**Kick-off: benchtop semi-automatic soldering machine**

Small cable and electronics workshops still solder wires, lugs, connector cups and small boards by hand, with uneven joints. We will build them a machine that brings an iron down, feeds solder and withdraws when the seated operator treads a pedal. Plan for 300 a year.

**Work**
- Heating power 160 W, tip 200 to 450 °C. Single-phase 230 V is the only service at the bench; 230 W at most.
- Carries a pencil iron 210 mm long with a 17 mm round grip, 0.2 kg with its cord, at up to 80 mm/s.
- Raised tip at least 20 mm above the work rest; joints 0 to 10 mm above it. The rest shifts sideways by at least 40 mm.
- The tip never presses the work with more than 12 N.
- Solder wire 0.6 to 1.0 mm from 500 g reels (60 mm across, 56 wide, 20 bore): up to 150 mm a cycle at 25 mm/s, and 25 mm drawn back.

**Safety and handling**
- No powered motion presses a hand with more than 100 N.
- The head stays up when power fails.
- One control on the front stops motion and heat together.
- All metal panels are earthed. Threading solder exposes no mains part.
- The iron's holder survives a sideways knock of 100 N.

**Limits**
- 450 wide, 480 deep with the reel, 400 high with the cord; 15 kg.
- Indoor bench, 10 to 35 °C, with flux fume and solder splashes.

**Making**
We are a general equipment builder with machining, sheet metal, welding, printing and assembly in house. Around us are suppliers for moulding, casting, extrusion, springs, gears, heat treatment, coatings, circuit boards, motors and controls.

The designer's answer:

**What the pedal stroke asks for**

The head moves on one vertical line. The tip parks 26 mm above the rest and can travel 2 mm up and 40 mm down from there, to its buffers. The lower sensor stops it after 39 mm, which reaches the lowest joint with 13 mm to spare.

The head with the iron comes to 0.42 kg and its driven carriage to 0.15 kg. If the whole cord hung on them, another 0.1 kg, the drive would lift 0.67 × 9.81 = 6.6 N. The load is small. The hard limits are 12 N on the work, 100 N on a hand, and a head that stays up without power.

**Screw or belt for the lift**

With only mains at the bench, both motions are electric. A belt on a 20-tooth, 2 mm pulley moves 40 mm a turn, so 6.6 N asks 6.6 × 40 / 2π = 42 mN·m to stay up. A small stepper's detent gives about 20 mN·m, so the head would drop. A screw of 8 mm lead asks 8 mN·m before friction, and should need no brake. At 80 mm/s it turns at 600 rpm.

The motor is a 42 mm stepper of 0.4 N·m at 1.2 A, with its driver sealed at 0.38 A:
- Holding torque is 0.4 × 0.38 / 1.2 = 0.127 N·m. At 75 % screw efficiency a stall gives 2π × 127 / 8 × 0.75 = 75 N.
- Running torque of about 0.075 N·m gives 39 N at 66 %, against the 6.6 N needed.

Full current would treble the stall force and break the hand limit.

**Keeping the motor off the work**

A head fixed to the nut could press a board with the full 75 N. So the head rides on its own block of the same rail and merely rests on a lug of the carriage. When the tip meets the work, the carriage goes on alone.

A rod hangs from the head through the lug, and a light spring pulls it down. The spring has 0.6 mm wire, 15 coils and a 9.6 mm mean diameter, which gives 0.096 N/mm. It adds 1.4 N at touch and 5.6 N after 44 mm of float. With 4.1 N of head weight the tip presses with 5.5 to 9.7 N, or 10.7 N if the whole cord hung on it.

A float of 40 mm would only equal the travel between the sensors. An overrun with tall work under the raised tip would then bring the motor's force to bear. The 44 mm cover the 42 mm between the buffers and the 2 mm of rubber on the lower one.

The feeder could ride on the head, which would keep the solder aimed at the tip. Its motor alone weighs 0.28 kg and adds 2.7 N, which takes the worst case to 13.4 N. The feeder therefore stands on the base, and a PTFE tube leads the wire to a needle aimed at the joint.

**The slide behind the slot**

A milled 6061 upright, 60 × 10 mm, carries a 12 mm rail, 150 long, in front and the screw behind. The nut's bracket reaches round its side. Two milled shelves hold the motor and the screw's 608 bearing. A dowel in each puts them on one axis. The bearing takes all thrust between two set collars, so the coupling carries torque only.

A 100 N knock at the clamp acts 84 mm ahead of the upright's middle and twists it with 8.4 N·m. At the opening for the solder tube 53 mm of width is left, and 9 mm of thickness under the rail: 3 × 8400 / (53 × 9²) = 6 N/mm². The 2 mm deck under the slide foot will give more than the upright.

The clamp needs a 42 mm slot in the front wall, and stops 10 mm under its top edge. A finger caught there would meet a 1.2 mm edge: 75 N on 15 × 1.2 mm is over 400 N/cm². An angle welded behind the edge offers a flat 14.8 mm deep and brings this down to 34 N/cm² for a finger that lies under all of it.

Slot sensors end the stroke 1 mm before rubber buffers at both ends.

**Pushing soft wire**

A second stepper turns a 9 mm knurled roller directly: 28.3 mm of wire a turn, so one turn a second is enough. Its rated 0.25 N·m would give 56 N at the roller. The wire needs about 5 N, so grip decides.

A 9 N spring sits 37 mm from the lever's pivot and the idler 13 mm from it. The wire is pinched with 9 × 37 / 13 = 26 N, and friction of 0.2 suffices. Roller and idler are case-hardened 16MnCr5; the roller's hub stays soft for its thread.

Brass guides with funnels stand close before and behind the nip. The needle's 1.3 mm bore passes 1.0 mm wire. A cam holds the nip open for threading. The needle's block slides 5 mm up and tilts from 5° up to 10° down, which covers joints from 0 to 12 mm high.

The reel hangs behind the cabinet, 134 mm from the inlet guide, so the wire runs in at most 11° to the side.

**Mains on one side, solder on the other**

A steel bulkhead divides the cabinet. Slide, feeder and solder are on the left; supply, transformer, heater unit and controller are on the right. A clear door in the left wall opens onto the feeder.

The bulkhead stands on the base and carries the inlet, the pedal socket and the iron's socket. The machine can thus be wired in the open before the cabinet comes over it. The red two-pole rocker on the slope cuts drives and heater together.

Only the iron's cord moves. It arcs into a bush in the top, passes a clip and ends in a plug at the bulkhead. The other leads stand still; bushes, saddles and clips guide those that pass the bulkhead or run along it and under the top.

**Making 300 a year**

- **Cabinet:** laser-cut DC01, 1.2 mm for the skin and 2 mm for the base, folded, welded and powder coated. Moulded housings would need large tools for few parts. Folding asks for bend reliefs and mitred corners. Welding scatters, so the cabinet has 0.8 mm clearance a side over the base, taken up by shims.
- **Slide, head and feeder blocks:** milled 6061, with pocket corners that a normal cutter leaves. Where they are anodised, threads and fits are masked.
- **Rod, collars, bushes, guides, rollers and reel axle:** turned.
- **Release cam and door:** cut from plastic sheet.
- **Bought:** handpiece, heater unit, transformer, 24 V supply, motors, rail, screw, bearings, sensors, screen and switches.

**Building and servicing it**

Electrics and bulkhead go on the open base first. The drive is built along its screw, each part locked as it goes on, then set on the upright's dowels. The nut bracket's screws are tightened last, so that the nut settles on the screw. Needle, jig, slide and feeder follow, then the cabinet, faceplate, iron, rear cover and reel.

For service, iron, faceplate and rear cover come off. The cabinet is then unscrewed from the base and lifts off with three plugs drawn and its earth lug off. A long key reaches the needle's screws through the left wall.

**Check against the brief**

- Heating 160 W: missed for continuous use. The heater unit gives 160 W, but the handpiece is rated at 150 W. One rated for 160 W continuously must replace it before release, and its grip, length and weight have to be checked against clamp and lift. The model still has the 150 W handpiece.
- 200 to 450 °C, and 230 W from the mains: to be tested. The 36 V side's 5.5 A are 198 W; whether the other 32 W cover losses and drives must be worked out first.
- Iron of 0.2 kg at 80 mm/s: met by calculation, 39 N against 6.6 N. The clamp's bore fits its 17 mm grip, and its 210 mm are drawn.
- Tip clearance: met, 26 mm against 20. Joint height: met, 0 to 12 mm against 0 to 10. Shift of the rest: met, 50 mm against 40.
- Tip force: met at rest, 10.7 N at worst against 12 N, also in an overrun, as the float of 44 mm is longer than the 42 mm between the buffers. Touching down at 80 mm/s, the head's 0.42 kg add more than the 6.5 N left if tip and work are stiffer than 16 N/mm, as the bare rest is; a slower approach must be set and tested before release.
- Solder feed: speed met at 28.3 mm/s against 25, with 150 mm on and 25 mm back. Grip on 0.6 and 1.0 mm wire is to be tested. No encoder notices a slip. The reel fits, with 58 mm between its brackets and a 19 mm axle.
- Hand force: met in a stall, under 100 N: 75 N at the lift; 0.33 N·m / 4.5 mm = 73 N at the roller. The last 15 mm upward are to be run at 30 mm/s, which isn't in the model yet; the knock at first touch is to be tested.
- Head stays up: to be tested; it rests on the motor's detent, about 20 mN·m against 8. If that slips, a brake must be added.
- Single stop: met by the rocker. There is no mushroom button.
- Earthing: met, with leads to base, bulkhead, faceplate, rear cover and the right wall, which is welded to the rest of the cabinet. Threading away from mains: met, as all 230 V parts lie right of the bulkhead.
- Sideways knock: to be tested, because of the deck. Its stress under 100 N × 161 mm = 16 N·m must be worked out before release.
- Size: met, about 407 × 430 mm over door and screw heads against 450 × 480, and about 340 mm high over the cord against 400. Mass: met by estimate, 13 kg against 15.
- A room at 35 °C, flux and splashes: to be tested. The slot has no bellows; only the rail blocks' wipers and the bearing's shields keep dirt out. If splashes reach the screw, the slot needs a cover. The heat inside is still to be worked out.

design.py (build123d, millimetres) builds the pieces and their assembly, and ends with product, the parts list, where each made piece names the folder of its shop programs. Its other words: bodies: what moves as one, the first standing still; joins: how the copies of a body hold; joints: a tree, each at 0 in the pose drawn; after: joints that move first; holds_by: the pair that keeps a setting, or hand, or load; flexible: thin and springy; stops: copies that meet at the end of a range; couples: gears, screws, belts and cables; followers: pushed along until they touch; springs: their two ends; cables: drawn only; order: each copy with the way it comes from, and how far; show: about six seconds of the product at work; comes_out: pulls right out; bends: pressed aside as the other moves; yearly: how many are made in a year; spec: the ratings, loads, sizes and flows of such a product; turn: leaves its place by turning; drives: what moves each axis; tools: tool points with their payload; unit: two parts of one bought reducer or screw. Part 1 of 4:

FILE: design.py
"""Benchtop semi-automatic soldering machine, 160 W: one lift axis with a sprung head, and a solder feeder."""

import math
from typing import NamedTuple

from build123d import *


# ---------------------------------------------------------------- cabinet
WIDTH, DEPTH, SHELF = 400, 255, 80
FOOT_H, DECK, KNEE, TOP, SLOPE = 15, 33, 225, 282, 37
SKIN, SKIN_R = 1.2, 2  # sheet of shell, walls and covers, and its inner bend radius
BASE_T, BASE_R, CORNER_GAP = 2, 2.5, 0.15
EDGE_BREAK = 0.3  # brushed onto the cut edges of the panels that are too large to tumble
RETURN, RELIEF = 18, 1.5  # flanges that carry the rear cover
SHELL_LIP = WIDTH / 2 - RETURN - 0.5
RUN = (TOP - KNEE) / math.tan(math.radians(SLOPE))
INNER, BACK = WIDTH / 2 - SKIN, DEPTH - SKIN
BASE_HALF, BASE_BACK, UNDER = INNER - 0.8, BACK - SKIN - 0.5, DECK - BASE_T  # with room for the coat, and for the scatter of bends and welds
LOOSE_HOLE = 4  # for M3 screws that go into the welded cabinet
CLEAT_XS, CLEAT_L, CLEAT_LEG, CLEAT_SCREW = (-140, -51, 100), 30, 15, 9.5
DOOR_AT, DOOR_OPENING, DOOR_SCREWS, DOOR, DOOR_T, KEYHOLE = (172, 135), (120, 170), (136, 140), (152, 186), 2, 7  # in the left wall (y, z)
KEY_WAY = (14, 7)  # openings in the left wall for a long key to the needle's screws
FOOT_D, FOOT_X, FOOT_YS, BOSS_D = 25, 183, (-64, 234), 14
SLOT_W, SLOT_TOP, SLOT_R = 42, 214, 10
GUARD_L, GUARD_LEGS = 56, (9, 18)  # behind the slot's top edge
FRONT_VENT, FRONT_VENT_XS, FRONT_VENT_Z, FRONT_VENT_PITCH = (9, 3.6), (-170, -150, -66, -46), 73.5, 20
SIDE_VENT, SIDE_VENT_YS, SIDE_VENT_Z, SIDE_VENT_PITCH = (30, 4), (78, 135, 192), 67, 30
VENT_ROWS = 6
SKIRT_SCREW_YS, SKIRT_SCREW_Z = (21, 178), 21
COVER_SCREW_ZS, COVER_EDGE, COVER_GAP = (50, 150, 250), 10, 2
CORD_BUSH, SPARE_BUSH, BUSH_HOLE = (-101, 94), (-15, 94), 12
SCREEN_AT, SCREEN_WINDOW, SCREEN_HOLES = (88.5, 46), (50, 37), (68, 36)  # across, and up the slope
ROCKER_AT, ROCKER_HOLE = (152.5, 46), 20.2
WELD_BUSH_D, WELD_BUSH_H = 6, 6
INLET_AT, INLET_HOLE, INLET_SCREWS, INLET_FLANGE = (2, 125), (27.5, 31.5), 36, (44, 35)  # IEC 60320 C14 with fuse drawer
PEDAL_AT, PEDAL_HOLE, PEDAL_WINDOW = (2, 165), 12.2, 22  # GX12 socket
WALL_EARTH, COVER_EARTH, PANEL_EARTH = (228, 112), (70, 130), (95, 112)  # earth bushes on the right wall, rear cover and faceplate
CORD_CLIP_AT, CORD_CLIP_EYE, CORD_CLIP_T = (-110, 170), (9, 3.5), 2
LOOM_CLIPS, LOOM_D = [(135, 115), (45, 213)], 5  # under the top
WIRE_WINDOW = (44, 20)  # in the rear cover

# ---------------------------------------------------------------- bulkhead between the mechanism and the mains (y, z)
BULK_X, BULK_GAP, BULK_FOOT_Y, BULK_SCREW_X, BULK_SCREW_YS = -33, 1, 20, -10, (40, 115, 225)
BULK_LOBE, BULK_LOBE_TOP, BULK_COVER_SCREWS = 70, 182, [(-22, 250), (26, 95)]  # its rear flange carries inlet and pedal socket; the screws in x and z
BULK_BUSHES, BULK_EARTH = [(112, 150), (106, 54)], (128, 100)
SADDLES, SADDLE_HOLE, SADDLE_EYE = [(160, 125), (70, 125), (140, 200), (70, 200)], 5, (10, 8)  # the eye's bore and height
IRON_SOCKET_AT, IRON_SOCKET_D, IRON_PLUG = (180, 200), 9, (9.5, 28)
LOOM_SOCKET_AT, LOOM_SOCKET_SCREWS, LOOM_POLES = (222, 215), 38, 6.35

# ---------------------------------------------------------------- temperature panel (x, z)
PANEL_OUTLINE = [(40, 92, 3), (165, 92, 3), (165, 174.5, 3), (136, 191.5, 90), (98, 197.5, 90), (60, 188, 60), (40, 188, 3)]
PANEL_WINDOW = [(49, 101, 5), (157, 101, 5), (157, 174, 5), (140, 180, 5), (49, 180, 5)]
PANEL_SCREWS = [(43.5, 184.5), (43.5, 96.5), (160, 96.5)]
DIGITS_AT, DIGITS = (80.5, 154.5), (37.6, 19, 7)
KEYS, KEY_D, PANEL_PLAY = [(121, 164), (121, 145), (142, 154.5)], 8, 1
HEAT_SWITCH_AT, HEAT_SWITCH_HOLE = (63, 113.5), (19.2, 13)
BLANK_AT, BLANK_HOLE = (139.5, 113.5), 16
BOARD_T, BOARD_CORNER, BOARD_HOLE = 1.6, 2, 3.2
TEMP_BOARD_AT, TEMP_BOARD, TEMP_BOARD_HOLES = (102, 150), (100, 46), [(46, 18.5), (46, -18.5), (-33, 18.5), (-33, -18.5)]

# ---------------------------------------------------------------- iron, clamp and work point
IRON_X, IRON_Y = -96, -35
CLAMP_Z, CLAMP_W, CLAMP_H, CLAMP_FRONT, CLAMP_GAP, CLAMP_SCREWS = 186, 36, 16, 11.5, 0.3, 26.4
PLATE_Y, PLATE_T, PLATE_Z, PLATE_SCREW_ZS, PLATE_EDGE = 3, 6, 149, (165, 181), 0.8
GRIP_D, GRIP_TOP, HANDLE_TOP, END_CAP_TOP = 17, 221, 288, 301
COLLAR_Z, HEATER_FLANGE_Z, HEATER_END, BARREL_D = 167, 155, 112, 10.3
TIP_Z, TIP_D, TIP_COLLAR_D, TIP_COLLAR_H, TIP_SHANK_D, TIP_SHANK_L, TIP_BORE = 91, 7.6, 9.6, 2.5, 6, 20, (2, 18)
SLEEVE_D, SLEEVE_BORE, SLEEVE_LIP, SLEEVE_FLANGE = 12.2, 10.5, 2, (14.5, 1.5)
SLEEVE_VENT, SLEEVE_VENT_ZS, SLEEVE_VENTS = (6, 2.5), (133, 144), 6
SLEEVE_Z, SLEEVE_TOP = HEATER_END - TIP_COLLAR_H - SLEEVE_LIP, HEATER_FLANGE_Z - 0.5
IRON_NUT_D, IRON_NUT_H, IRON_NUT_LIP, IRON_THREAD = 20, 8.5, 1.5, (16, 1)
IRON_NUT_Z = SLEEVE_TOP - SLEEVE_FLANGE[1] - IRON_NUT_LIP
RELIEF_R, RELIEF_TURN, CORD_D = 34, 75, 4.5
JIG_X, JIG_W, JIG_BODY, JIG_FOOT, JIG_FOOT_T, JIG_H = -86.5, 21, 18, 34, 3, 30
PAD = (21, 15, 2)
FENCE, FENCE_Z, FENCE_T, FENCE_SCREWS, FENCE_RISE = (19, 20.5), 11, 2, 9, 5
JIG_SLOT = (64, 4.5)
JIG_TENON, JIG_TENON_H = (14, JIG_SLOT[1] - 0.2), BASE_T + 0.3
WIRE_Z, WIRE_D, WIRE_END = 69.5, 0.8, -30
NEEDLE_D, NEEDLE_WALL, NEEDLE_MOUTH, NEEDLE_ROOT = 2.5, 0.6, -26, 10
HOLDER_Y, POST, HOLDER_SCREWS, HOLDER_PINS = 4, (24, 8, 29), 7, 18
NEEDLE_BLOCK_W, NEEDLE_BLOCK_YS, NEEDLE_BLOCK_ZS, NEEDLE_SCREW_Y = 12, (3, 16), (64.5, 75), 6.5
SWIVEL_Y, SWIVEL_Z, LEG_W, CHEEK_XS, CHEEK_END = 19, 52, 9, (-2, 1), 20  # behind the post
NEEDLE_RISE, NEEDLE_TILT = 5, (-5, 10)  # the needle is set up, and tilted down, for work 0 to 12 high

# ---------------------------------------------------------------- lift slide
LIFT_UP, LIFT_DOWN, LEAD, OVERRUN = 2, 40, 8, 1  # each sensor trips OVERRUN before its buffer
FLOAT = LIFT_UP + LIFT_DOWN + 2  # whatever lies under the tip, the head floats from buffer to buffer, and on for all that the lower one's rubber can give
SLIDE_X, BLOCK_Y, SCREW_Y = -108, 32, 78
RAIL_W, RAIL_H, RAIL_L, RAIL_PITCH, RAIL_Z = 12, 8, 150, 25, 70  # MGN12
BLOCK, BLOCK_HOLES, GUIDE_H = (27, 10, 45.4), 20, 13  # MGN12H, under the head
SHORT_BLOCK_L, SHORT_BLOCK_HOLES = 34.7, 15  # MGN12C, under the carriage
HEAD_Z, CARRIAGE_Z = 182, 139.5
SEAT = 1  # depth of the grooves that locate rail, mount and bearing block
SHELF_PLAY = 0.1  # above and below mount and bearing block in their grooves: the dowels set their height
UPRIGHT_W, UPRIGHT_T, SLIDE_FOOT_T, SLIDE_FOOT_YS = 60, 10, 8, (-8, 56)
UPRIGHT_Y, UPRIGHT_Z = BLOCK_Y + GUIDE_H - SEAT, DECK + SLIDE_FOOT_T
UPRIGHT_H = RAIL_Z + RAIL_L - UPRIGHT_Z
MOUNT_Z, BEARING_BLOCK_Z, SHELF_T, SHELF_SCREWS, SHELF_DOWEL_X = 204, 160, 10, 46, 10
DOWEL_D, DOWEL_L, DOWEL_SEAT, DOWEL_HOLE = 3, 8, 5, 3.2  # ISO 2338; how deep it is pressed in, and its hole in the deck
SHELF_ROOT = UPRIGHT_Y + UPRIGHT_T - SEAT - SCREW_Y
MOTOR, MOTOR_L, MOTOR_HOLES, PILOT_D, SHAFT_D, SHAFT_L, SHAFT_FLAT = 42.3, 40, 31, 22, 5, 24, 2  # NEMA 17
SCREW_D, SCREW_L, SCREW_TOP, NUT_PCD, NUT_BODY_D, NUT_FLANGE = 8, 120, 189, 16, 10.2, (22, 3.5)  # Tr8 x 8
B608, B623 = (8, 22, 7, 12.5), (3, 10, 4, 5.2)  # bore, outside, width, inner ring
BEARING_Z, RETAINER_R = BEARING_BLOCK_Z + SHELF_T - B608[2], 14.2
SET_COLLAR, SET_COLLAR_NOSE = (16, 10), (11, 3)
COUPLING_Z = 181
CARRIAGE_T, SLIDER_HALF, LUG_W, LUG_T, LUG_TOP = 6, 14, 16, 8, 159
NUT_BRACKET_Z, NUT_BRACKET_T, NUT_ARM_XS, NUT_EYE = 120, 10, (32, 52), 13
HEAD_BLOCK_TOP = 198
BUFFER_D, BUFFER_H = 10, 8
SENSOR_Y, SENSOR_HOLES, SENSOR_BRACKET_T, SENSOR_SCREW_ZS = 91.6, 19, 3, (94, 118)
FLAG_XS = (-23, 28)
ROD_Y, ROD_Z, ROD_D, ROD_NECK_D, ROD_SOCKET, CLIP_Z, CLIP_T = 19, 79, 8, 6, 6, 91, 0.7
FLOAT_SPRING = dict(wire=0.6, outer=10.2, active_coils=15, free_length=74, fitted_length=LUG_TOP - LUG_T - CLIP_Z - CLIP_T)

# ---------------------------------------------------------------- solder feeder
FEED_Y, FEED_BACK, FEED_ON = 150, 25, 150
ROLLER_D, ROLLER_XS, HUB_D, HUB_L = 9, (-3, 4.5), 14, 8
IDLER_D, IDLER_W, IDLER_GROOVE = 16, 5, (1.5, 0.3)
FEEDER_XS, FEEDER_FLOOR, FEEDER_L, FEEDER_H, FEEDER_WALL, FEEDER_WALL_H, FEEDER_SILL, FEEDER_EAR = (-8, 20), 12, 56, 63, 8, 49, 10, 12
FEED_Z = WIRE_Z - (WIRE_D + ROLLER_D) / 2
IDLER_Z = WIRE_Z + (WIRE_D + IDLER_D) / 2 - IDLER_GROOVE[1]
PIVOT_Y, PIVOT_Z, PIVOT_D, PIVOT_PLAY = FEED_Y - 13, 89, 6, 0.1
LEVER_T, LEVER_H, LEVER_NOSE, LEVER_TAIL, LEVER_NOSE_R, LEVER_SLOT = 8, 10, 13, 60, 1, (8, 4.5)
LEVER_X = FEEDER_FLOOR - PIVOT_PLAY - LEVER_T
PINCH_X, PINCH_Y = LEVER_X + LEVER_T / 2, FEED_Y + (FEEDER_L - FEEDER_WALL) / 2
PINCH_SPRING = dict(wire=0.8, outer=7.5, active_coils=6, free_length=20, fitted_length=16)
CAM_T, CAM_BASE, CAM_LIFT, CAM_HANDLE, CAM_Z = 6, 5.5, 13.5, (7, 32), 77
CAM_Y = FEED_Y + FEEDER_L / 2 + CAM_BASE
GUIDE_D, GUIDE_HEAD, GUIDE_SHANK, GUIDE_BORES = 6, (9, 8), 16, (2, 1.8)
GUIDE_NOSE, GUIDE_FUNNEL, INLET_NOSE, INLET_FUNNEL, FUNNEL_ANGLE = (4.6, 5.5), 4, (2.8, 6.5), 8, 60
TUBE_D, TUBE_WALL, TUBE_SOCKET = 4, 1, 6
TUBE_L = FEED_Y - FEEDER_L / 2 - GUIDE_HEAD[1] + TUBE_SOCKET - NEEDLE_ROOT
REEL_Y, REEL_D, REEL_WOUND, REEL_W, REEL_BORE = DEPTH + 65, 60, 50, 56, 20.4
REEL_Z = WIRE_Z + (WIRE_D + REEL_WOUND) / 2 + 0.1
AXLE_D, AXLE_HEAD, AXLE_END, AXLE_PLAY = 19, (24, 4), 1, 0.5  # any reel with a nominal bore of 20 slips on
REEL_BRACKET_X, REEL_BRACKET_W, REEL_BRACKET_FOOT, REEL_BRACKET_HORN, REEL_BRACKET_SCREWS = 29, 40, 26, 18, (17, 24)

# ---------------------------------------------------------------- electrics on the deck (x, y)
STANDOFF_H = 8
CONTROLLER_AT, CONTROLLER, CONTROLLER_HOLES = (28, 62), (110, 70), (102, 62)
SUPPLY_AT, SUPPLY, SUPPLY_HOLES = (136, 76), (99, 97, 30), 55
HEATER_UNIT_AT, HEATER_UNIT, HEATER_UNIT_HOLES = (136, 184), (100, 90), (90, 80)
TRANSFORMER_AT, TRANSFORMER, TRANSFORMER_BORE = (27, 191), (110, 45), 34
TOROID_PAD, DISH_T, DISH_DEPTH = (90, 42, 1.5), 1.2, 8  # the pads as squeezed
TOROID_SPACER = (10, 5.3, TRANSFORMER[1] + 2 * TOROID_PAD[2] - DISH_DEPTH)  # the screw comes tight on it
TERMINALS_AT, TERMINAL_HOLES = (25, 120), 50
EARTH_AT, EARTH_LUGS = (72, 124), (90, 60, -80, 125, -115, 158)
CONTROLLER_SOCKETS = {"lift": (-34, 29), "feed": (-14, 29), "pedal": (8, 29), "power": (36, 29), "home": (-49, 10), "limit": (-49, -10), "screen": (12, -29), "panel": (34, -29)}
TEMP_BOARD_SOCKETS = {"power": (-44, -8), "heater": (45, 6), "type K": (45, -7)}

# ---------------------------------------------------------------- metric fasteners
PITCH = {3: 0.5, 4: 0.7, 5: 0.8, 6: 1}
CLEARANCE = {3: 3.4, 4: 4.5, 5: 5.5}
COUNTERBORE = {3: 6, 4: 7.5}
COUNTERSINK = {4: 9.2, 5: 11.4}
CAP_HEAD = {3: 5.5, 4: 7, 5: 8.5}
PAN_HEAD = {3: (5.6, 2.4), 4: (8, 3.1), 5: (9.5, 3.7)}
KEY_SIZE = {3: 2.5, 4: 3, 5: 4}
CLINCH = {3: (4.2, 6.3, 1.5), 4: (5.4, 7.9, 2), 5: (6.4, 8.7, 2)}  # shank, body, height
DRILL_POINT, LEAD_IN = 118, 0.5

UP, DOWN, FRONT, REAR, LEFT, RIGHT = (0, 0, 1), (0, 0, -1), (0, -1, 0), (0, 1, 0), (-1, 0, 0), (1, 0, 0)
STANDING = (Align.CENTER, Align.CENTER, Align.MIN)
HANGING = (Align.CENTER, Align.CENTER, Align.MAX)


class Holes(NamedTuple):
    """Like holes that start in one face."""

    kind: str  # drilled, flat, reamed, tapped, counterbored or countersunk
    size: float  # the diameter, or the size of the screw
    face: tuple  # the way the face looks
    spots: list
    depth: float  # of the full diameter or of the thread
    blind: bool = False
    recess: float = 0  # depth of a counterbore

    @property
    def drill(self):
        """Diameter and depth of the drilled hole."""
        if self.kind == "tapped":
            return self.size - PITCH[self.size], self.depth + 3 * PITCH[self.size] * self.blind
        if self.kind == "reamed":
            return self.size - 0.2, self.depth + 1 * self.blind
        return CLEARANCE[self.size] if self.kind.startswith("counter") else self.size, self.depth

    def seats(self, place=Location(), lift=0):
        """Where the heads of their screws bear, lift above the face."""
        return [place * facing(spot, self.face) * Pos(Z=lift - self.recess) for spot in self.spots]


def facing(spot, way):
    return Plane(spot, z_dir=way).location


def corners(width, height, centre=(0, 0)):
    return [(centre[0] + i * width / 2, centre[1] + j * height / 2) for i in (-1, 1) for j in (-1, 1)]


def cut_holes(*groups):
    for holes in groups:
        d, depth = holes.drill
        with Locations(*[facing(spot, holes.face) for spot in holes.spots]):
            Cylinder(d / 2, depth, align=HANGING, mode=Mode.SUBTRACT)
            if holes.blind and holes.kind != "flat":
                with Locations((0, 0, -depth)):
                    Cone(0, d / 2, d / 2 / math.tan(math.radians(DRILL_POINT / 2)), align=HANGING, mode=Mode.SUBTRACT)
            if holes.kind in ("tapped", "reamed"):
                Cylinder(holes.size / 2, holes.depth, align=HANGING, mode=Mode.SUBTRACT)
            if holes.kind == "counterbored":
                Cylinder(COUNTERBORE[holes.size] / 2, holes.recess, align=HANGING, mode=Mode.SUBTRACT)
            if holes.kind == "countersunk":
                Cone(0, COUNTERSINK[holes.size] / 2, COUNTERSINK[holes.size] / 2, align=HANGING, mode=Mode.SUBTRACT)


def block(xs, ys, zs, mode=Mode.ADD):
    """A box between two values on each axis."""
    with Locations((sum(xs) / 2, sum(ys) / 2, sum(zs) / 2)):
        Box(abs(xs[1] - xs[0]), abs(ys[1] - ys[0]), abs(zs[1] - zs[0]), mode=mode)


def either(size):
    return -size / 2, size / 2


def rounded(points):
    """A polygon of (u, v) or (u, v, corner radius)."""
    with BuildSketch() as outline:
        Polygon(*[p[:2] for p in points], align=None)
        for u, v, radius in [p for p in points if len(p) > 2]:
            fillet(outline.vertices().sort_by_distance((u, v, 0))[0], radius)
    face = outline.face()
    return face if face.normal_at().Z > 0 else -face


def turned(profile, mode=Mode.ADD):
    """Revolves (diameter, z) or (diameter, z, corner radius) about z."""
    revolve(Plane.XZ * rounded([(p[0] / 2, *p[1:]) for p in profile]), Axis.Z, mode=mode)


def bent(points, thickness, radius, side):
    """The section of a sheet whose outer face follows the points."""
    with BuildSketch() as section:
        with BuildLine():
            FilletPolyline(*points, radius=radius + thickness)
            offset(amount=thickness, side=side)
        make_face()
    return section.face()


def break_cut_edges(sheet, thickness, square=lambda edge: False):
    """On both sides of a sheet. Round holes, for screws, bushes and clinch nuts, stay square."""
    broad = [face for face in sheet.faces() if 2 * face.area > thickness * sum(edge.length for edge in face.edges())]
    edges = [edge for face in broad for edge in face.edges()]
    chamfer([edge for edge in edges if edges.count(edge) == 1 and not edge.is_closed and not square(edge)], EDGE_BREAK)


def hexagon(across_flats, z0, z1, mode=Mode.ADD):
    with BuildSketch() as outline:
        RegularPolygon(across_flats / 2, 6, major_radius=False)
    extrude(Pos(Z=z0) * outline.face(), z1 - z0, dir=UP, mode=mode)


# ================================================================ cabinet
SLOPE_PLANE = Plane((0, 0, KNEE), x_dir=RIGHT, z_dir=(0, -math.sin(math.radians(SLOPE)), math.cos(math.radians(SLOPE))))
SLIDE_FOOT_HOLES = Holes("tapped", 5, DOWN, [(x, y, 0) for x, y in corners(40, 26, (0, 35))], SLIDE_FOOT_T)
HOLDER_FOOT_HOLES = Holes("tapped", 3, DOWN, [(x, POST[1] / 2, 0) for x in either(HOLDER_SCREWS)], 10, True)
FEEDER_FOOT_HOLES = Holes("tapped", 4, DOWN, [(3, y, 0) for y in either(20)], FEEDER_SILL)
SLIDE_FOOT_DOWELS = Holes("reamed", DOWEL_D, DOWN, [(x, 35, 0) for x in either(48)], SLIDE_FOOT_T)
HOLDER_DOWELS = Holes("reamed", DOWEL_D, DOWN, [(x, POST[1] / 2, 0) for x in either(HOLDER_PINS)], DOWEL_SEAT + 1, True)
DECK_DOWELS = [(SLIDE_X + x, UPRIGHT_Y + y) for x, y, _ in SLIDE_FOOT_DOWELS.spots] + [(IRON_X + x, HOLDER_Y + y) for x, y, _ in HOLDER_DOWELS.spots]
SLIDE_FOOT_SCREWS = [(SLIDE_X + x, UPRIGHT_Y + y) for x, y, _ in SLIDE_FOOT_HOLES.spots]
HOLDER_FOOT_SCREWS = [(IRON_X + x, HOLDER_Y + y) for x, y, _ in HOLDER_FOOT_HOLES.spots]
FEEDER_FOOT_SCREWS = [(IRON_X + x, FEED_Y + y) for x, y, _ in FEEDER_FOOT_HOLES.spots]
REEL_FOOT_SCREWS = corners(2 * (REEL_BRACKET_X + REEL_BRACKET_SCREWS[0]), REEL_BRACKET_SCREWS[1], (IRON_X, REEL_Z))
BULK_SCREWS = [(BULK_X + BULK_SCREW_X, y) for y in BULK_SCREW_YS]
SUPPLY_SCREWS = [(SUPPLY_AT[0] + x, SUPPLY_AT[1]) for x in either(SUPPLY_HOLES)]
TERMINAL_SCREWS = [(TERMINALS_AT[0] + x, TERMINALS_AT[1]) for x in either(TERMINAL_HOLES)]
STANDOFFS = corners(*CONTROLLER_HOLES, CONTROLLER_AT) + corners(*HEATER_UNIT_HOLES, HEATER_UNIT_AT)
FEET = [(x, y) for x in (-FOOT_X, FOOT_X) for y in FOOT_YS]
COVER_SCREWS = [(x, z) for x in either(WIDTH - 2 * COVER_EDGE) for z in COVER_SCREW_ZS] + [(0, TOP - COVER_EDGE), *BULK_COVER_SCREWS]
CLEAT_SCREWS = [(x, SKIN + CLEAT_SCREW) for x in CLEAT_XS]
DOOR_SCREW_SPOTS = corners(*DOOR_SCREWS, DOOR_AT)
LOOM_SOCKET_SPOTS = [(LOOM_SOCKET_AT[0] + y, LOOM_SOCKET_AT[1]) for y in either(LOOM_SOCKET_SCREWS)]


def deck_cutouts():
    with BuildSketch() as cutouts:
        with Locations((IRON_X, IRON_Y)):
            SlotOverall(*JIG_SLOT)
        for d, spots in [(CLEARANCE[5], SLIDE_FOOT_SCREWS), (CLEARANCE[4], FEEDER_FOOT_SCREWS), (CLEARANCE[3], HOLDER_FOOT_SCREWS + SUPPLY_SCREWS), (LOOSE_HOLE, CLEAT_SCREWS),
                         (CLINCH[3][0], STANDOFFS + TERMINAL_SCREWS + BULK_SCREWS), (DOWEL_HOLE, DECK_DOWELS), (CLINCH[5][0], [TRANSFORMER_AT]), (4, [EARTH_AT])]:
            with Locations(*spots):
                Circle(d / 2)
    return cutouts.sketch


def skirt(length):
    """One folded edge of the base, from its bend line along x toward -y. Its ends are mitred through the bend."""
    outer, reach = BASE_R + BASE_T, length / 2 + BASE_R - CORNER_GAP
    with BuildPart() as edge:
        with BuildSketch(Plane.YZ):
            with Locations((0, DECK - outer)):
                Circle(outer)
                Circle(BASE_R, mode=Mode.SUBTRACT)
                Rectangle(outer, outer, align=(Align.MAX, Align.MIN), mode=Mode.INTERSECT)
            with Locations((-outer, FOOT_H)):
                Rectangle(BASE_T, DECK - outer - FOOT_H, align=Align.MIN)
        extrude(amount=reach, both=True)
        for side in (-1, 1):
            sections = []
            for angle in range(-15, 120, 15):
                radial = Plane((0, 0, DECK - outer), x_dir=RIGHT).rotated((angle - 90, 0, 0))
                x = length / 2 - CORNER_GAP + BASE_R * angle / 90
                sections.append(radial * Pos(side * (x + outer), -outer) * Face.make_rect(2 * outer, 1.5 * outer))
            loft(sections, mode=Mode.SUBTRACT)
    return edge.part


def make_base():
    """Deck and shelf, folded down all round, with mitred corners."""
    outer = BASE_R + BASE_T
    width, length, middle = 2 * (BASE_HALF - outer), BASE_BACK + SHELF - 2 * outer, (BASE_BACK - SHELF) / 2
    long_edge, short_edge = skirt(width), skirt(length)
    with BuildPart() as base:
        block(either(width), (outer - SHELF, BASE_BACK - outer), (UNDER, DECK))
        with Locations(Location((0, middle - length / 2)), Location((0, middle + length / 2), 180)):
            add(long_edge)
        with Locations(Location((width / 2, middle), 90), Location((-width / 2, middle), -90)):
            add(short_edge)
        extrude(Plane.XY.offset(DECK) * deck_cutouts(), BASE_T, dir=DOWN, mode=Mode.SUBTRACT)
        cut_holes(Holes("drilled", CLINCH[3][0], RIGHT, [(BASE_HALF, y, SKIRT_SCREW_Z) for y in SKIRT_SCREW_YS], 2 * BASE_HALF))
        break_cut_edges(base, BASE_T, square=lambda edge: edge.center().Z > DECK - outer and abs(edge.center().X) > width / 2 - BASE_T)  # not drawn in the mitres' bends
    return base.part


FOOT_BOSS_HOLE = Holes("tapped", 5, DOWN, [(0, 0, 0)], UNDER - FOOT_H)


def make_foot_boss():
    with BuildPart() as boss:
        Cylinder(BOSS_D / 2, UNDER - FOOT_H, align=STANDING)
        chamfer(boss.edges().filter_by(GeomType.CIRCLE), LEAD_IN)
        cut_holes(FOOT_BOSS_HOLE)
    return boss.part


def front_cutouts():
    """Slide slot, vents and the opening behind the faceplate, in x and z."""
    left, right = IRON_X - SLOT_W / 2, IRON_X + SLOT_W / 2
    with BuildSketch() as cutouts:
        add(rounded([(left, SLOT_TOP, 0.6), (left, DECK, SLOT_R), (left - 2 * SLOT_R, DECK), (left - 2 * SLOT_R, DECK - 5),
                     (right + 2 * SLOT_R, DECK - 5), (right + 2 * SLOT_R, DECK), (right, DECK, SLOT_R), (right, SLOT_TOP, 0.6)]))
        with Locations(*[(x, FRONT_VENT_Z + row * FRONT_VENT_PITCH) for x in FRONT_VENT_XS for row in range(VENT_ROWS)]):
            SlotOverall(*FRONT_VENT)
        add(rounded(PANEL_WINDOW))
        with Locations(*PANEL_SCREWS):
            Circle(CLINCH[3][0] / 2)
    return cutouts.sketch


def slope_cutouts():
    with BuildSketch() as cutouts:
        with Locations(SCREEN_AT):
            RectangleRounded(*SCREEN_WINDOW, 0.6)
        with Locations(ROCKER_AT):
            Circle(ROCKER_HOLE / 2)
            with Locations((ROCKER_HOLE / 2, 0)):
                Rectangle(1.6, 2.2)  # keyway
    return cutouts.sketch


def top_cutouts():
    """Bush holes, and at each rear corner the bend relief and the room for the wall's flange."""
    root = BACK - SKIN - SKIN_R
    corner = rounded([(SHELL_LIP, root - 1, 0.5), (SHELL_LIP + RELIEF, root - 1, 0.5), (SHELL_LIP + RELIEF, root), (INNER + 2, root), (INNER + 2, BACK + RETURN), (SHELL_LIP, BACK + RETURN)])
    with BuildSketch() as cutouts:
        add(corner)
        mirror(about=Plane.YZ)
        with Locations(CORD_BUSH, SPARE_BUSH):
            Circle(BUSH_HOLE / 2)
    return cutouts.sketch


def make_shell():
    """Front wall, slope and top in one sheet."""
    with BuildPart() as shell:
        extrude(Plane.YZ * bent([(0, DECK), (0, KNEE), (RUN, TOP), (BACK, TOP), (BACK, TOP - RETURN)], SKIN, SKIN_R, Side.RIGHT), INNER, both=True)
        extrude(Plane.XZ * front_cutouts(), SKIN, dir=REAR, mode=Mode.SUBTRACT)
        extrude(SLOPE_PLANE * slope_cutouts(), SKIN, dir=-SLOPE_PLANE.z_dir, mode=Mode.SUBTRACT)
        extrude(Plane.XY.offset(TOP) * top_cutouts(), RETURN, dir=DOWN, mode=Mode.SUBTRACT)
        cut_holes(Holes("drilled", CLINCH[3][0], REAR, [(0, BACK, TOP - COVER_EDGE)], SKIN))
        rocker = SLOPE_PLANE.from_local_coords(ROCKER_AT)  # its keyed hole stays square for the snaps, and so do the ends that the walls are welded to
        break_cut_edges(shell, SKIN, square=lambda edge: edge.distance_to(rocker) < ROCKER_HOLE or abs(edge.center().X) > INNER - SKIN)
    return shell.part


def make_front_cleat():
    """Ties the foot of the front wall to the deck."""
    with BuildPart() as cleat:
        extrude(Plane.YZ * bent([(0, CLEAT_LEG), (0, 0), (CLEAT_LEG, 0)], SKIN, SKIN_R, Side.LEFT), CLEAT_L / 2, both=True)
        cut_holes(Holes("drilled", CLINCH[3][0], UP, [(0, CLEAT_SCREW, SKIN)], SKIN))
    return cleat.part


def make_slot_guard():
    """Flush with the slot's top edge, so that a finger on the rising clamp meets a broad flat."""
    with BuildPart() as guard:
        extrude(Plane.YZ * bent([(0, GUARD_LEGS[0]), (0, 0), (GUARD_LEGS[1], 0)], SKIN, SKIN_R, Side.LEFT), GUARD_L / 2, both=True)
    return guard.part


def wall_face(rear, side):
    """A side wall in y and z, as far back as rear. side: 1 on the right, -1 on the left."""
    with BuildSketch() as wall:
        add(rounded([(0, FOOT_H, 1), (rear, FOOT_H), (rear, TOP), (RUN, TOP, SKIN + SKIN_R), (0, KNEE, SKIN + SKIN_R)]))
        with Locations(*[(y, SIDE_VENT_Z + row * SIDE_VENT_PITCH) for y in (SIDE_VENT_YS if side > 0 else SIDE_VENT_YS[:1]) for row in range(VENT_ROWS)]):
            SlotOverall(*SIDE_VENT, mode=Mode.SUBTRACT)
        with Locations(*[(y, SKIRT_SCREW_Z) for y in SKIRT_SCREW_YS]):
            Circle(LOOSE_HOLE / 2, mode=Mode.SUBTRACT)
        if side < 0:
            with Locations(DOOR_AT):
                RectangleRounded(*DOOR_OPENING, 8, mode=Mode.SUBTRACT)
            with Locations(*DOOR_SCREW_SPOTS):
                Circle(CLINCH[3][0] / 2, mode=Mode.SUBTRACT)
            with Locations((NEEDLE_SCREW_Y, WIRE_Z + NEEDLE_RISE / 2), (SWIVEL_Y, SWIVEL_Z + NEEDLE_RISE / 2)):
                SlotOverall(*KEY_WAY, rotation=90, mode=Mode.SUBTRACT)
    return wall.face()


def make_side_wall(side):
    root = BACK - SKIN - SKIN_R - 5
    with BuildPart() as wall:
        extrude(Plane.YZ * wall_face(root, side), SKIN, dir=LEFT)
        extrude(Pos(Z=FOOT_H) * bent([(0, root), (0, BACK), (-RETURN, BACK)], SKIN, SKIN_R, Side.LEFT), TOP - FOOT_H, dir=UP)
        cut_holes(Holes("drilled", CLINCH[3][0], REAR, [(-COVER_EDGE, BACK, z) for z in COVER_SCREW_ZS], SKIN))
        break_cut_edges(wall, SKIN)
    return wall.part


def make_right_wall():
    return make_side_wall(1)


def make_left_wall():
    with BuildPart() as wall:
        mirror(make_side_wall(-1), about=Plane.YZ)
    return wall.part


BULK_LOW, BULK_ROOT, BULK_FLANGE_TOP = DECK + SKIN + SKIN_R, BACK - SKIN - SKIN_R, TOP - RETURN - 2


def bulkhead_web():
    """From its foot's bend to its flange's, in y and z. It follows the shell with a gap that no finger passes."""
    inset, relief = SKIN + BULK_GAP, BULK_FOOT_Y - RELIEF
    knee, ridge = KNEE - inset * math.tan(math.radians(45 - SLOPE / 2)), RUN + inset * math.tan(math.radians(SLOPE / 2))
    with BuildSketch() as web:
        add(rounded([(inset, DECK + 0.5), (relief, DECK + 0.5), (relief, BULK_LOW + 1), (BULK_FOOT_Y, BULK_LOW + 1), (BULK_FOOT_Y, BULK_LOW), (BULK_ROOT - RELIEF, BULK_LOW),
                     (BULK_ROOT - RELIEF, BULK_LOW + RELIEF), (BULK_ROOT, BULK_LOW + RELIEF), (BULK_ROOT, TOP - inset, 2), (ridge, TOP - inset, 3), (inset, knee, 3)]))
        for d, spots in [(BUSH_HOLE, BULK_BUSHES), (SADDLE_HOLE, SADDLES), (IRON_SOCKET_D + 0.2, [IRON_SOCKET_AT]), (CLINCH[3][0], LOOM_SOCKET_SPOTS)]:
            with Locations(*spots):
                Circle(d / 2, mode=Mode.SUBTRACT)
    return web.face()


def bulkhead_flange_cutouts():
    """In x and z, from the web's left face."""
    with BuildSketch() as cutouts:
        add(rounded([(RETURN, BULK_LOBE_TOP, 3), (BULK_LOBE + 1, BULK_LOBE_TOP), (BULK_LOBE + 1, TOP), (RETURN, TOP)]))
        with Locations((-BULK_X, 0)):
            with Locations(INLET_AT):
                RectangleRounded(*INLET_HOLE, 2)
            for d, spots in [(CLEARANCE[3], [(INLET_AT[0] + x, INLET_AT[1]) for x in either(INLET_SCREWS)]), (PEDAL_HOLE, [PEDAL_AT]), (CLINCH[3][0], BULK_COVER_SCREWS)]:
                with Locations(*spots):
                    Circle(d / 2)
    return cutouts.sketch


def make_bulkhead():
    """Walls the slide and the feeder off from the mains. It stands on the base, so the machine is wired before the cabinet goes on."""
    with BuildPart() as bulkhead:
        extrude(Plane.YZ * bulkhead_web(), SKIN, dir=RIGHT)
        foot = bent([(SKIN, BULK_LOW + 5), (SKIN, DECK), (SKIN - RETURN, DECK)], SKIN, SKIN_R, Side.RIGHT)
        extrude(Plane.XZ.offset(-BULK_FOOT_Y) * foot, BULK_ROOT - RELIEF - BULK_FOOT_Y, dir=REAR)
        flange = bent([(0, BULK_ROOT - 1), (0, BACK), (BULK_LOBE, BACK)], SKIN, SKIN_R, Side.RIGHT)
        extrude(Pos(Z=BULK_LOW + RELIEF) * flange, BULK_FLANGE_TOP - BULK_LOW - RELIEF, dir=UP)
        extrude(Plane.XZ.offset(-BACK) * bulkhead_flange_cutouts(), SKIN, dir=FRONT, mode=Mode.SUBTRACT)
        cut_holes(Holes("drilled", CLEARANCE[3], UP, [(BULK_SCREW_X, y, DECK + SKIN) for y in BULK_SCREW_YS], SKIN))
    return bulkhead.part


def rear_cover_face():
    with BuildSketch() as cover:
        with Locations((0, (FOOT_H + TOP) / 2)):
            RectangleRounded(WIDTH - 2 * COVER_GAP - 2, TOP - FOOT_H - 2 * COVER_GAP, 3)
        for d, spots in [(LOOSE_HOLE, COVER_SCREWS), (CLINCH[4][0], REEL_FOOT_SCREWS), (PEDAL_WINDOW, [PEDAL_AT])]:
            with Locations(*spots):
                Circle(d / 2, mode=Mode.SUBTRACT)
        with Locations((IRON_X, WIRE_Z + WIRE_WINDOW[1] / 5)):
            RectangleRounded(*WIRE_WINDOW, 4, mode=Mode.SUBTRACT)
        with Locations(INLET_AT):
            RectangleRounded(INLET_FLANGE[0] + 2, INLET_FLANGE[1] + 2, 7, mode=Mode.SUBTRACT)
        with Locations((0, 210)):
            with GridLocations(45, 15, 7, 4):
                SlotOverall(*SIDE_VENT, mode=Mode.SUBTRACT)
    return cover.face()


def make_rear_cover():
    with BuildPart() as cover:
        extrude(Plane.XZ * rear_cover_face(), SKIN, dir=REAR)
        break_cut_edges(cover, SKIN)
    return cover.part


def door_face():
    with BuildSketch() as door:
        RectangleRounded(*DOOR, 6)
        with Locations(*corners(*DOOR_SCREWS)):
            with Locations((0, -KEYHOLE / 2)):
                SlotCenterToCenter(KEYHOLE, CLEARANCE[3], rotation=90, mode=Mode.SUBTRACT)
            with Locations((0, -KEYHOLE)):
                Circle(KEYHOLE / 2, mode=Mode.SUBTRACT)
    return door.face()


def make_reel_door():
    """It faces the feeder's open side, and lifts off its loosened screws when a new reel's wire is threaded."""
    with BuildPart() as door:
        extrude(Plane.YZ * door_face(), DOOR_T, dir=LEFT)
    return door.part


def faceplate_face():
    with BuildSketch() as plate:
        add(rounded(PANEL_OUTLINE))
        with Locations(DIGITS_AT):
            Rectangle(DIGITS[0] + PANEL_PLAY, DIGITS[1] + PANEL_PLAY, mode=Mode.SUBTRACT)
        with Locations(HEAT_SWITCH_AT):
            Rectangle(*HEAT_SWITCH_HOLE, mode=Mode.SUBTRACT)
        for d, spots in [(KEY_D + PANEL_PLAY, KEYS), (BLANK_HOLE, [BLANK_AT]), (CLEARANCE[3], PANEL_SCREWS)]:
            with Locations(*spots):
                Circle(d / 2, mode=Mode.SUBTRACT)
    return Pos(-TEMP_BOARD_AT[0], -TEMP_BOARD_AT[1]) * plate.face()


def make_faceplate():
    with BuildPart() as plate:
        extrude(Plane.XZ * faceplate_face(), SKIN, dir=FRONT)
    return plate.part


KEY_H, KEY_EDGE, KEY_STEM, KEY_SWITCH_H, KEY_TRAVEL = 5, 1.2, (3.5, 2.5), 7, 0.3
KEY_HOLE = Holes("flat", KEY_STEM[0] + 0.1, DOWN, [(0, 0, 0)], KEY_STEM[1], True)


def make_key_cap():
    with BuildPart() as cap:
        Cylinder(KEY_D / 2, KEY_H, align=STANDING)
        fillet(cap.edges().sort_by(Axis.Z)[-1], KEY_EDGE)
        cut_holes(KEY_HOLE)
    return cap.part


def make_circuit_board(size, holes):
    with BuildPart() as board:
        with BuildSketch():
            RectangleRounded(*size, BOARD_CORNER)
            with Locations(*holes):
                Circle(BOARD_HOLE / 2, mode=Mode.SUBTRACT)
        extrude(amount=BOARD_T)
    return board.part


def make_controller_board():
    return make_circuit_board(CONTROLLER, corners(*CONTROLLER_HOLES))


def make_temperature_board():
    return make_circuit_board(TEMP_BOARD, TEMP_BOARD_HOLES)


# ================================================================ lift slide
def on_upright(z):
    return z - UPRIGHT_Z


RAIL_HOLE_ZS = [RAIL_PITCH * (k + 0.5) for k in range(RAIL_L // RAIL_PITCH)]
BUFFER_ZS = (NUT_BRACKET_Z - LIFT_DOWN - BUFFER_D / 2, NUT_BRACKET_Z + NUT_BRACKET_T + LIFT_UP + BUFFER_D / 2)
UPRIGHT_RAIL_HOLES = Holes("tapped", 3, FRONT, [(0, SEAT, on_upright(RAIL_Z + z)) for z in RAIL_HOLE_ZS], UPRIGHT_T - SEAT)
UPRIGHT_SHELF_HOLES = Holes("drilled", CLEARANCE[4], FRONT, [(x, 0, on_upright(z + SHELF_T / 2)) for z in (BEARING_BLOCK_Z, MOUNT_Z) for x in either(SHELF_SCREWS)], UPRIGHT_T)
UPRIGHT_DOWELS = Holes("reamed", DOWEL_D, FRONT, [(SHELF_DOWEL_X, 0, on_upright(z + SHELF_T / 2)) for z in (BEARING_BLOCK_Z, MOUNT_Z)], UPRIGHT_T)
UPRIGHT_TUBE_AT, UPRIGHT_TUBE_SLOT = (IRON_X - SLIDE_X, 0, on_upright(WIRE_Z + 3)), (17, TUBE_D + 3)  # the tube bends as the needle is set
UPRIGHT_FOOT_HOLES = Holes("tapped", 5, DOWN, [(x, UPRIGHT_T / 2, 0) for x in either(40)], 14, True)
UPRIGHT_BUFFER_HOLES = Holes("tapped", 3, RIGHT, [(UPRIGHT_W / 2, UPRIGHT_T / 2, on_upright(z)) for z in BUFFER_ZS], 9, True)
UPRIGHT_SENSOR_HOLES = Holes("tapped", 3, LEFT, [(-UPRIGHT_W / 2, UPRIGHT_T / 2, on_upright(z)) for z in SENSOR_SCREW_ZS], 9, True)
UPRIGHT_RAIL_SEAT = (either(RAIL_W + 0.1), (0, SEAT), (0, UPRIGHT_H))
UPRIGHT_SHELF_SEATS = [(either(UPRIGHT_W), (UPRIGHT_T - SEAT, UPRIGHT_T), (on_upright(z) - SHELF_PLAY, on_upright(z) + SHELF_T + SHELF_PLAY)) for z in (BEARING_BLOCK_Z, MOUNT_Z)]


def make_upright():
    with BuildPart() as upright:
        block(either(UPRIGHT_W), (0, UPRIGHT_T), (0, UPRIGHT_H))
        for seat in (UPRIGHT_RAIL_SEAT, *UPRIGHT_SHELF_SEATS):
            block(*seat, Mode.SUBTRACT)
        with BuildSketch(Plane.XZ):
            with Locations(UPRIGHT_TUBE_AT[::2]):
                SlotOverall(*UPRIGHT_TUBE_SLOT, rotation=90)
        extrude(amount=-UPRIGHT_T, mode=Mode.SUBTRACT)
        cut_holes(UPRIGHT_RAIL_HOLES, UPRIGHT_SHELF_HOLES, UPRIGHT_DOWELS, UPRIGHT_FOOT_HOLES, UPRIGHT_BUFFER_HOLES, UPRIGHT_SENSOR_HOLES)
    return upright.part


SLIDE_FOOT_SINKS = Holes("countersunk", 5, DOWN, UPRIGHT_FOOT_HOLES.spots, SLIDE_FOOT_T)


def slide_foot_outline():
    return rounded([(x, y, 2) for x, y in zip((*either(UPRIGHT_W), *either(-UPRIGHT_W)), sorted(SLIDE_FOOT_YS * 2))])


def make_slide_foot():
    with BuildPart() as foot:
        extrude(slide_foot_outline(), SLIDE_FOOT_T)
        cut_holes(SLIDE_FOOT_HOLES, SLIDE_FOOT_SINKS, SLIDE_FOOT_DOWELS)
    return foot.part


SHELF_ROOT_HOLES = Holes("tapped", 4, FRONT, [(x, SHELF_ROOT, SHELF_T / 2) for x in either(SHELF_SCREWS)], 12.5, True)
SHELF_DOWEL = Holes("reamed", DOWEL_D, FRONT, [(SHELF_DOWEL_X, SHELF_ROOT, SHELF_T / 2)], DOWEL_L - DOWEL_SEAT + 1, True)
MOUNT_MOTOR_HOLES = Holes("counterbored", 3, DOWN, [(x, y, 0) for x, y in corners(MOTOR_HOLES, MOTOR_HOLES)], SHELF_T, recess=3.5)
RETAINER_HOLES = Holes("tapped", 4, UP, [(x, 0, SHELF_T) for x in (-RETAINER_R, RETAINER_R)], SHELF_T)
PILOT_BORE, BEARING_SHOULDER_D, MOUNT_REACH, BEARING_BLOCK_REACH = PILOT_D + 0.1, 19, 22, 17


def shelf_outline(reach):
    half = UPRIGHT_W / 2
    return rounded([(-half, SHELF_ROOT), (half, SHELF_ROOT), (half, reach, 8), (-half, reach, 8)])


def lead_in(d, spot, way):
    with Locations(facing(spot, way)):
        Cone(d / 2, d / 2 + LEAD_IN, LEAD_IN, align=HANGING, mode=Mode.SUBTRACT)


def make_motor_mount():
    with BuildPart() as mount:
        extrude(shelf_outline(MOUNT_REACH), SHELF_T)
        Cylinder(PILOT_BORE / 2, SHELF_T, align=STANDING, mode=Mode.SUBTRACT)
        lead_in(PILOT_BORE, (0, 0, SHELF_T), UP)
        cut_holes(MOUNT_MOTOR_HOLES, SHELF_ROOT_HOLES, SHELF_DOWEL)
    return mount.part


def make_bearing_block():
    with BuildPart() as housing:
        extrude(shelf_outline(BEARING_BLOCK_REACH), SHELF_T)
        Cylinder(BEARING_SHOULDER_D / 2, SHELF_T, align=STANDING, mode=Mode.SUBTRACT)
        with Locations((0, 0, SHELF_T)):
            Cylinder(B608[1] / 2, B608[2], align=HANGING, mode=Mode.SUBTRACT)
        lead_in(B608[1], (0, 0, SHELF_T), UP)
        cut_holes(RETAINER_HOLES, SHELF_ROOT_HOLES, SHELF_DOWEL)
    return housing.part


SET_COLLAR_BORE = SCREW_D + 0.02
SET_COLLAR_HOLE = Holes("tapped", 3, RIGHT, [(SET_COLLAR[0] / 2, 0, (SET_COLLAR[1] + SET_COLLAR_NOSE[1]) / 2)], SET_COLLAR[0] / 2 - 2)
SET_COLLAR_PROFILE = [(SET_COLLAR_NOSE[0], 0), SET_COLLAR_NOSE, (SET_COLLAR[0], SET_COLLAR_NOSE[1]), SET_COLLAR]


def make_set_collar():
    """Its nose bears on the bearing's inner ring alone."""
    with BuildPart() as collar:
        turned([(SET_COLLAR_BORE, 0), *SET_COLLAR_PROFILE, (SET_COLLAR_BORE, SET_COLLAR[1])])
        cut_holes(SET_COLLAR_HOLE)
    return collar.part


CARRIAGE_ZS = (NUT_BRACKET_Z - CARRIAGE_Z, LUG_TOP - CARRIAGE_Z)
CARRIAGE_ARM_TOP, LUG_END = CARRIAGE_ZS[0] + NUT_BRACKET_T + 4, ROD_Y - BLOCK_Y - 7
NUT_ARM_SCREW_XS = [sum(NUT_ARM_XS) / 2 + x for x in either(10)]
CARRIAGE_BLOCK_HOLES = Holes("counterbored", 3, FRONT, [(x, -CARRIAGE_T, z) for x, z in corners(BLOCK_HOLES, SHORT_BLOCK_HOLES)], CARRIAGE_T, recess=3)
CARRIAGE_ARM_HOLES = Holes("drilled", CLEARANCE[4], FRONT, [(x, -CARRIAGE_T, CARRIAGE_ZS[0] + NUT_BRACKET_T / 2) for x in NUT_ARM_SCREW_XS], CARRIAGE_T)
LUG_HOLE = Holes("drilled", ROD_NECK_D + 0.6, UP, [(0, ROD_Y - BLOCK_Y, CARRIAGE_ZS[1])], LUG_T)


def carriage_outline():
    low, high = CARRIAGE_ZS
    return Plane.XZ * rounded([(-SLIDER_HALF, low, 2), (NUT_ARM_XS[1], low), (NUT_ARM_XS[1], CARRIAGE_ARM_TOP, 2), (SLIDER_HALF, CARRIAGE_ARM_TOP, 6), (SLIDER_HALF, high, 2), (-SLIDER_HALF, high, 2)])


def make_carriage():
    """The driven slider. The head rests on its lug."""
    with BuildPart() as carriage:
        extrude(carriage_outline(), CARRIAGE_T, dir=FRONT)
        block(either(LUG_W), (LUG_END, -CARRIAGE_T), (CARRIAGE_ZS[1] - LUG_T, CARRIAGE_ZS[1]))
        cut_holes(CARRIAGE_BLOCK_HOLES, CARRIAGE_ARM_HOLES, LUG_HOLE)
    return carriage.part


NUT_SCREW_SPOTS = corners(NUT_PCD / math.sqrt(2), NUT_PCD / math.sqrt(2))
NUT_BRACKET_BORE = Holes("drilled", NUT_BODY_D + 0.1, UP, [(0, 0, NUT_BRACKET_T)], NUT_BRACKET_T)
NUT_BRACKET_NUT_HOLES = Holes("tapped", 3, UP, [(x, y, NUT_BRACKET_T) for x, y in NUT_SCREW_SPOTS], NUT_BRACKET_T)
NUT_BRACKET_ARM_HOLES = Holes("tapped", 4, FRONT, [(x, BLOCK_Y - SCREW_Y, NUT_BRACKET_T / 2) for x in NUT_ARM_SCREW_XS], 12, True)
NUT_BRACKET_FLAG_HOLES = Holes("tapped", 3, REAR, [(x, NUT_EYE, NUT_BRACKET_T / 2) for x in (13, 23)], 8, True)

def nut_bracket_outline():
    (inner, outer), root = NUT_ARM_XS, BLOCK_Y - SCREW_Y
    return rounded([(inner, root), (outer, root), (outer, NUT_EYE, 8), (-NUT_EYE, NUT_EYE, 4), (-NUT_EYE, -NUT_EYE, 4), (inner, -NUT_EYE, 6)])


def make_nut_bracket():
    with BuildPart() as bracket:
        extrude(nut_bracket_outline(), NUT_BRACKET_T)
        cut_holes(NUT_BRACKET_BORE, NUT_BRACKET_NUT_HOLES, NUT_BRACKET_ARM_HOLES, NUT_BRACKET_FLAG_HOLES)
    return bracket.part


def flag_face():
    with BuildSketch() as flag:
        with Locations((sum(FLAG_XS) / 2, 0)):
            RectangleRounded(FLAG_XS[1] - FLAG_XS[0], NUT_BRACKET_T, 1)
        with Locations(*[(x, 0) for x, _, _ in NUT_BRACKET_FLAG_HOLES.spots]):
            Circle(CLEARANCE[3] / 2, mode=Mode.SUBTRACT)
    return flag.face()


def make_sensor_flag():
    with BuildPart() as flag:
        extrude(Plane.XZ * flag_face(), SKIN, dir=REAR)
    return flag.part


SENSOR_ZS = (NUT_BRACKET_Z - LIFT_DOWN + OVERRUN, NUT_BRACKET_Z + NUT_BRACKET_T + LIFT_UP - OVERRUN)
SENSOR_BRACKET_AT = (SLIDE_X - UPRIGHT_W / 2, UPRIGHT_Y + UPRIGHT_T / 2, sum(SENSOR_ZS) / 2)
SENSOR_HOLE_SET = Holes("tapped", 3, RIGHT, [(0, y, z) for y, z in corners(SENSOR_HOLES, SENSOR_ZS[1] - SENSOR_ZS[0], (SENSOR_Y - SENSOR_BRACKET_AT[1], 0))], SENSOR_BRACKET_T)


def sensor_bracket_face():
    """Its slots set both switching points at once."""
    middle, half = SENSOR_Y - SENSOR_BRACKET_AT[1], (SENSOR_ZS[1] - SENSOR_ZS[0]) / 2 + 6
    with BuildSketch() as bracket:
        add(rounded([(-6, -22, 2), (middle - 16, -22, 3), (middle - 16, -half, 2), (middle + 16, -half, 2), (middle + 16, half, 2), (middle - 16, half, 2), (middle - 16, 22, 3), (-6, 22, 2)]))
        with Locations(*[(0, z - SENSOR_BRACKET_AT[2]) for z in SENSOR_SCREW_ZS]):
            SlotOverall(9, CLEARANCE[3], rotation=90, mode=Mode.SUBTRACT)
    return bracket.face()


def make_sensor_bracket():
    with BuildPart() as bracket:
        extrude(Plane.YZ * sensor_bracket_face(), SENSOR_BRACKET_T, dir=LEFT)
        cut_holes(SENSOR_HOLE_SET)
    return bracket.part


# ================================================================ head
HEAD_BLOCK = ((-SLIDER_HALF, IRON_X + CLAMP_W / 2 - SLIDE_X), (PLATE_Y - BLOCK_Y, 0), (LUG_TOP - HEAD_Z, HEAD_BLOCK_TOP - HEAD_Z))
HEAD_BLOCK_GUIDE_HOLES = Holes("counterbored", 3, FRONT, [(x, PLATE_Y - BLOCK_Y, z) for x, z in corners(BLOCK_HOLES, BLOCK_HOLES)], BLOCK_Y - PLATE_Y, recess=BLOCK_Y - PLATE_Y - 5)
HEAD_BLOCK_PLATE_HOLES = Holes("tapped", 4, FRONT, [(IRON_X - SLIDE_X, PLATE_Y - BLOCK_Y, z - HEAD_Z) for z in PLATE_SCREW_ZS], 11.5, True)
HEAD_BLOCK_ROD_HOLE = Holes("drilled", CLEARANCE[4], UP, [(0, ROD_Y - BLOCK_Y, HEAD_BLOCK_TOP - HEAD_Z)], HEAD_BLOCK_TOP - LUG_TOP)
HEAD_BLOCK_ROD_SOCKET = Holes("flat", ROD_NECK_D + 0.1, DOWN, [(0, ROD_Y - BLOCK_Y, LUG_TOP - HEAD_Z)], ROD_SOCKET, True)


def make_head_block():
    with BuildPart() as head:
        block(*HEAD_BLOCK)
        cut_holes(HEAD_BLOCK_GUIDE_HOLES, HEAD_BLOCK_PLATE_HOLES, HEAD_BLOCK_ROD_HOLE, HEAD_BLOCK_ROD_SOCKET)
    return head.part


PLATE_H, ARM_SCREWS, ARM_END = CLAMP_Z + CLAMP_H - PLATE_Z, 14, PLATE_Y - PLATE_T - IRON_Y
PLATE_BLOCK_HOLES = Holes("countersunk", 4, FRONT, [(0, -PLATE_T, z - PLATE_Z) for z in PLATE_SCREW_ZS], PLATE_T)
PLATE_ARM_HOLES = Holes("countersunk", 4, REAR, [(x, 0, PLATE_H - CLAMP_H / 2) for x in either(ARM_SCREWS)], PLATE_T)


def make_head_plate():
    with BuildPart() as plate:
        block(either(CLAMP_W), (-PLATE_T, 0), (0, PLATE_H))
        chamfer(plate.faces().sort_by(Axis.Y)[0].edges().filter_by(Axis.Z), PLATE_EDGE)
        cut_holes(PLATE_BLOCK_HOLES, PLATE_ARM_HOLES)
    return plate.part


ARM_PLATE_HOLES = Holes("tapped", 4, REAR, [(x, ARM_END, CLAMP_H / 2) for x in either(ARM_SCREWS)], 11.5, True)
ARM_CAP_HOLES = Holes("tapped", 4, FRONT, [(x, CLAMP_GAP / 2, CLAMP_H / 2) for x in either(CLAMP_SCREWS)], 11, True)
CAP_HOLES = Holes("counterbored", 4, FRONT, [(x, -CLAMP_FRONT, CLAMP_H / 2) for x in either(CLAMP_SCREWS)], CLAMP_FRONT, recess=4.5)


def clamp_outline(near, far):
    with BuildSketch() as jaw:
        with Locations((0, (near + far) / 2)):
            Rectangle(CLAMP_W, abs(far - near))
        Circle(GRIP_D / 2, mode=Mode.SUBTRACT)
    return jaw.face()


def make_clamp_arm():
    with BuildPart() as arm:
        extrude(clamp_outline(CLAMP_GAP / 2, ARM_END), CLAMP_H)
        cut_holes(ARM_PLATE_HOLES, ARM_CAP_HOLES)
    return arm.part


def make_clamp_cap():
    with BuildPart() as cap:
        extrude(clamp_outline(-CLAMP_GAP / 2, -CLAMP_FRONT), CLAMP_H)
        cut_holes(CAP_HOLES)
    return cap.part


ROD_L, ROD_SHOULDER = LUG_TOP + ROD_SOCKET - ROD_Z, LUG_TOP - LUG_T - FLOAT - ROD_Z
CLIP_GROOVE = (6, CLIP_Z - ROD_Z, CLIP_T + 0.1)  # DIN 6799: diameter, start, width
ROD_HOLE = Holes("tapped", 4, UP, [(0, 0, ROD_L)], 8, True)


def make_float_rod():
    """The spring pushes it down by its clip, and the head with it. Its shoulder ends the float when the head is lifted by hand."""
    d, start, width = CLIP_GROOVE
    with BuildPart() as rod:
        turned([(0, 0), (ROD_D, 0), (ROD_D, start), (d, start), (d, start + width), (ROD_D, start + width), (ROD_D, ROD_SHOULDER),
                (ROD_NECK_D, ROD_SHOULDER), (ROD_NECK_D, ROD_L), (0, ROD_L)])
        chamfer(rod.edges().sort_by(Axis.Z)[0], LEAD_IN)
        cut_holes(ROD_HOLE)
    return rod.part


def make_tube(outside, bore, length):
    with BuildPart() as tube:
        Cylinder(outside / 2, length, align=STANDING)
        Cylinder(bore / 2, length, align=STANDING, mode=Mode.SUBTRACT)
    return tube.part


def make_coil(sizes):
    return make_tube(sizes["outer"], sizes["outer"] - 2 * sizes["wire"], sizes["fitted_length"])


def make_float_spring():
    return make_coil(FLOAT_SPRING)


# ================================================================ iron
TIP_SEAT, TIP_NOSE_R = HEATER_END - TIP_Z, 3
TIP_L = TIP_SEAT + TIP_SHANK_L
TIP_HOLE = Holes("drilled", TIP_BORE[0], UP, [(0, 0, TIP_L)], TIP_BORE[1], True)


def make_tip():
    """Blunt tip; the coil heats the iron plating of its shank."""
    with BuildPart() as tip:
        turned([(0, 0), (TIP_D, 0, TIP_NOSE_R), (TIP_D, TIP_SEAT - TIP_COLLAR_H), (TIP_COLLAR_D, TIP_SEAT - TIP_COLLAR_H), (TIP_COLLAR_D, TIP_SEAT),
                (TIP_SHANK_D, TIP_SEAT), (TIP_SHANK_D, TIP_L), (0, TIP_L)])
        cut_holes(TIP_HOLE)
    return tip.part


SLEEVE_L, SLEEVE_MOUTH, SLEEVE_NOSE = SLEEVE_TOP - SLEEVE_Z, TIP_D + 0.2, 1.5
SLEEVE_PROFILE = [(SLEEVE_D - 2 * SLEEVE_NOSE, 0), (SLEEVE_D, SLEEVE_NOSE), (SLEEVE_D, SLEEVE_L - SLEEVE_FLANGE[1]), (SLEEVE_FLANGE[0], SLEEVE_L - SLEEVE_FLANGE[1]), (SLEEVE_FLANGE[0], SLEEVE_L)]
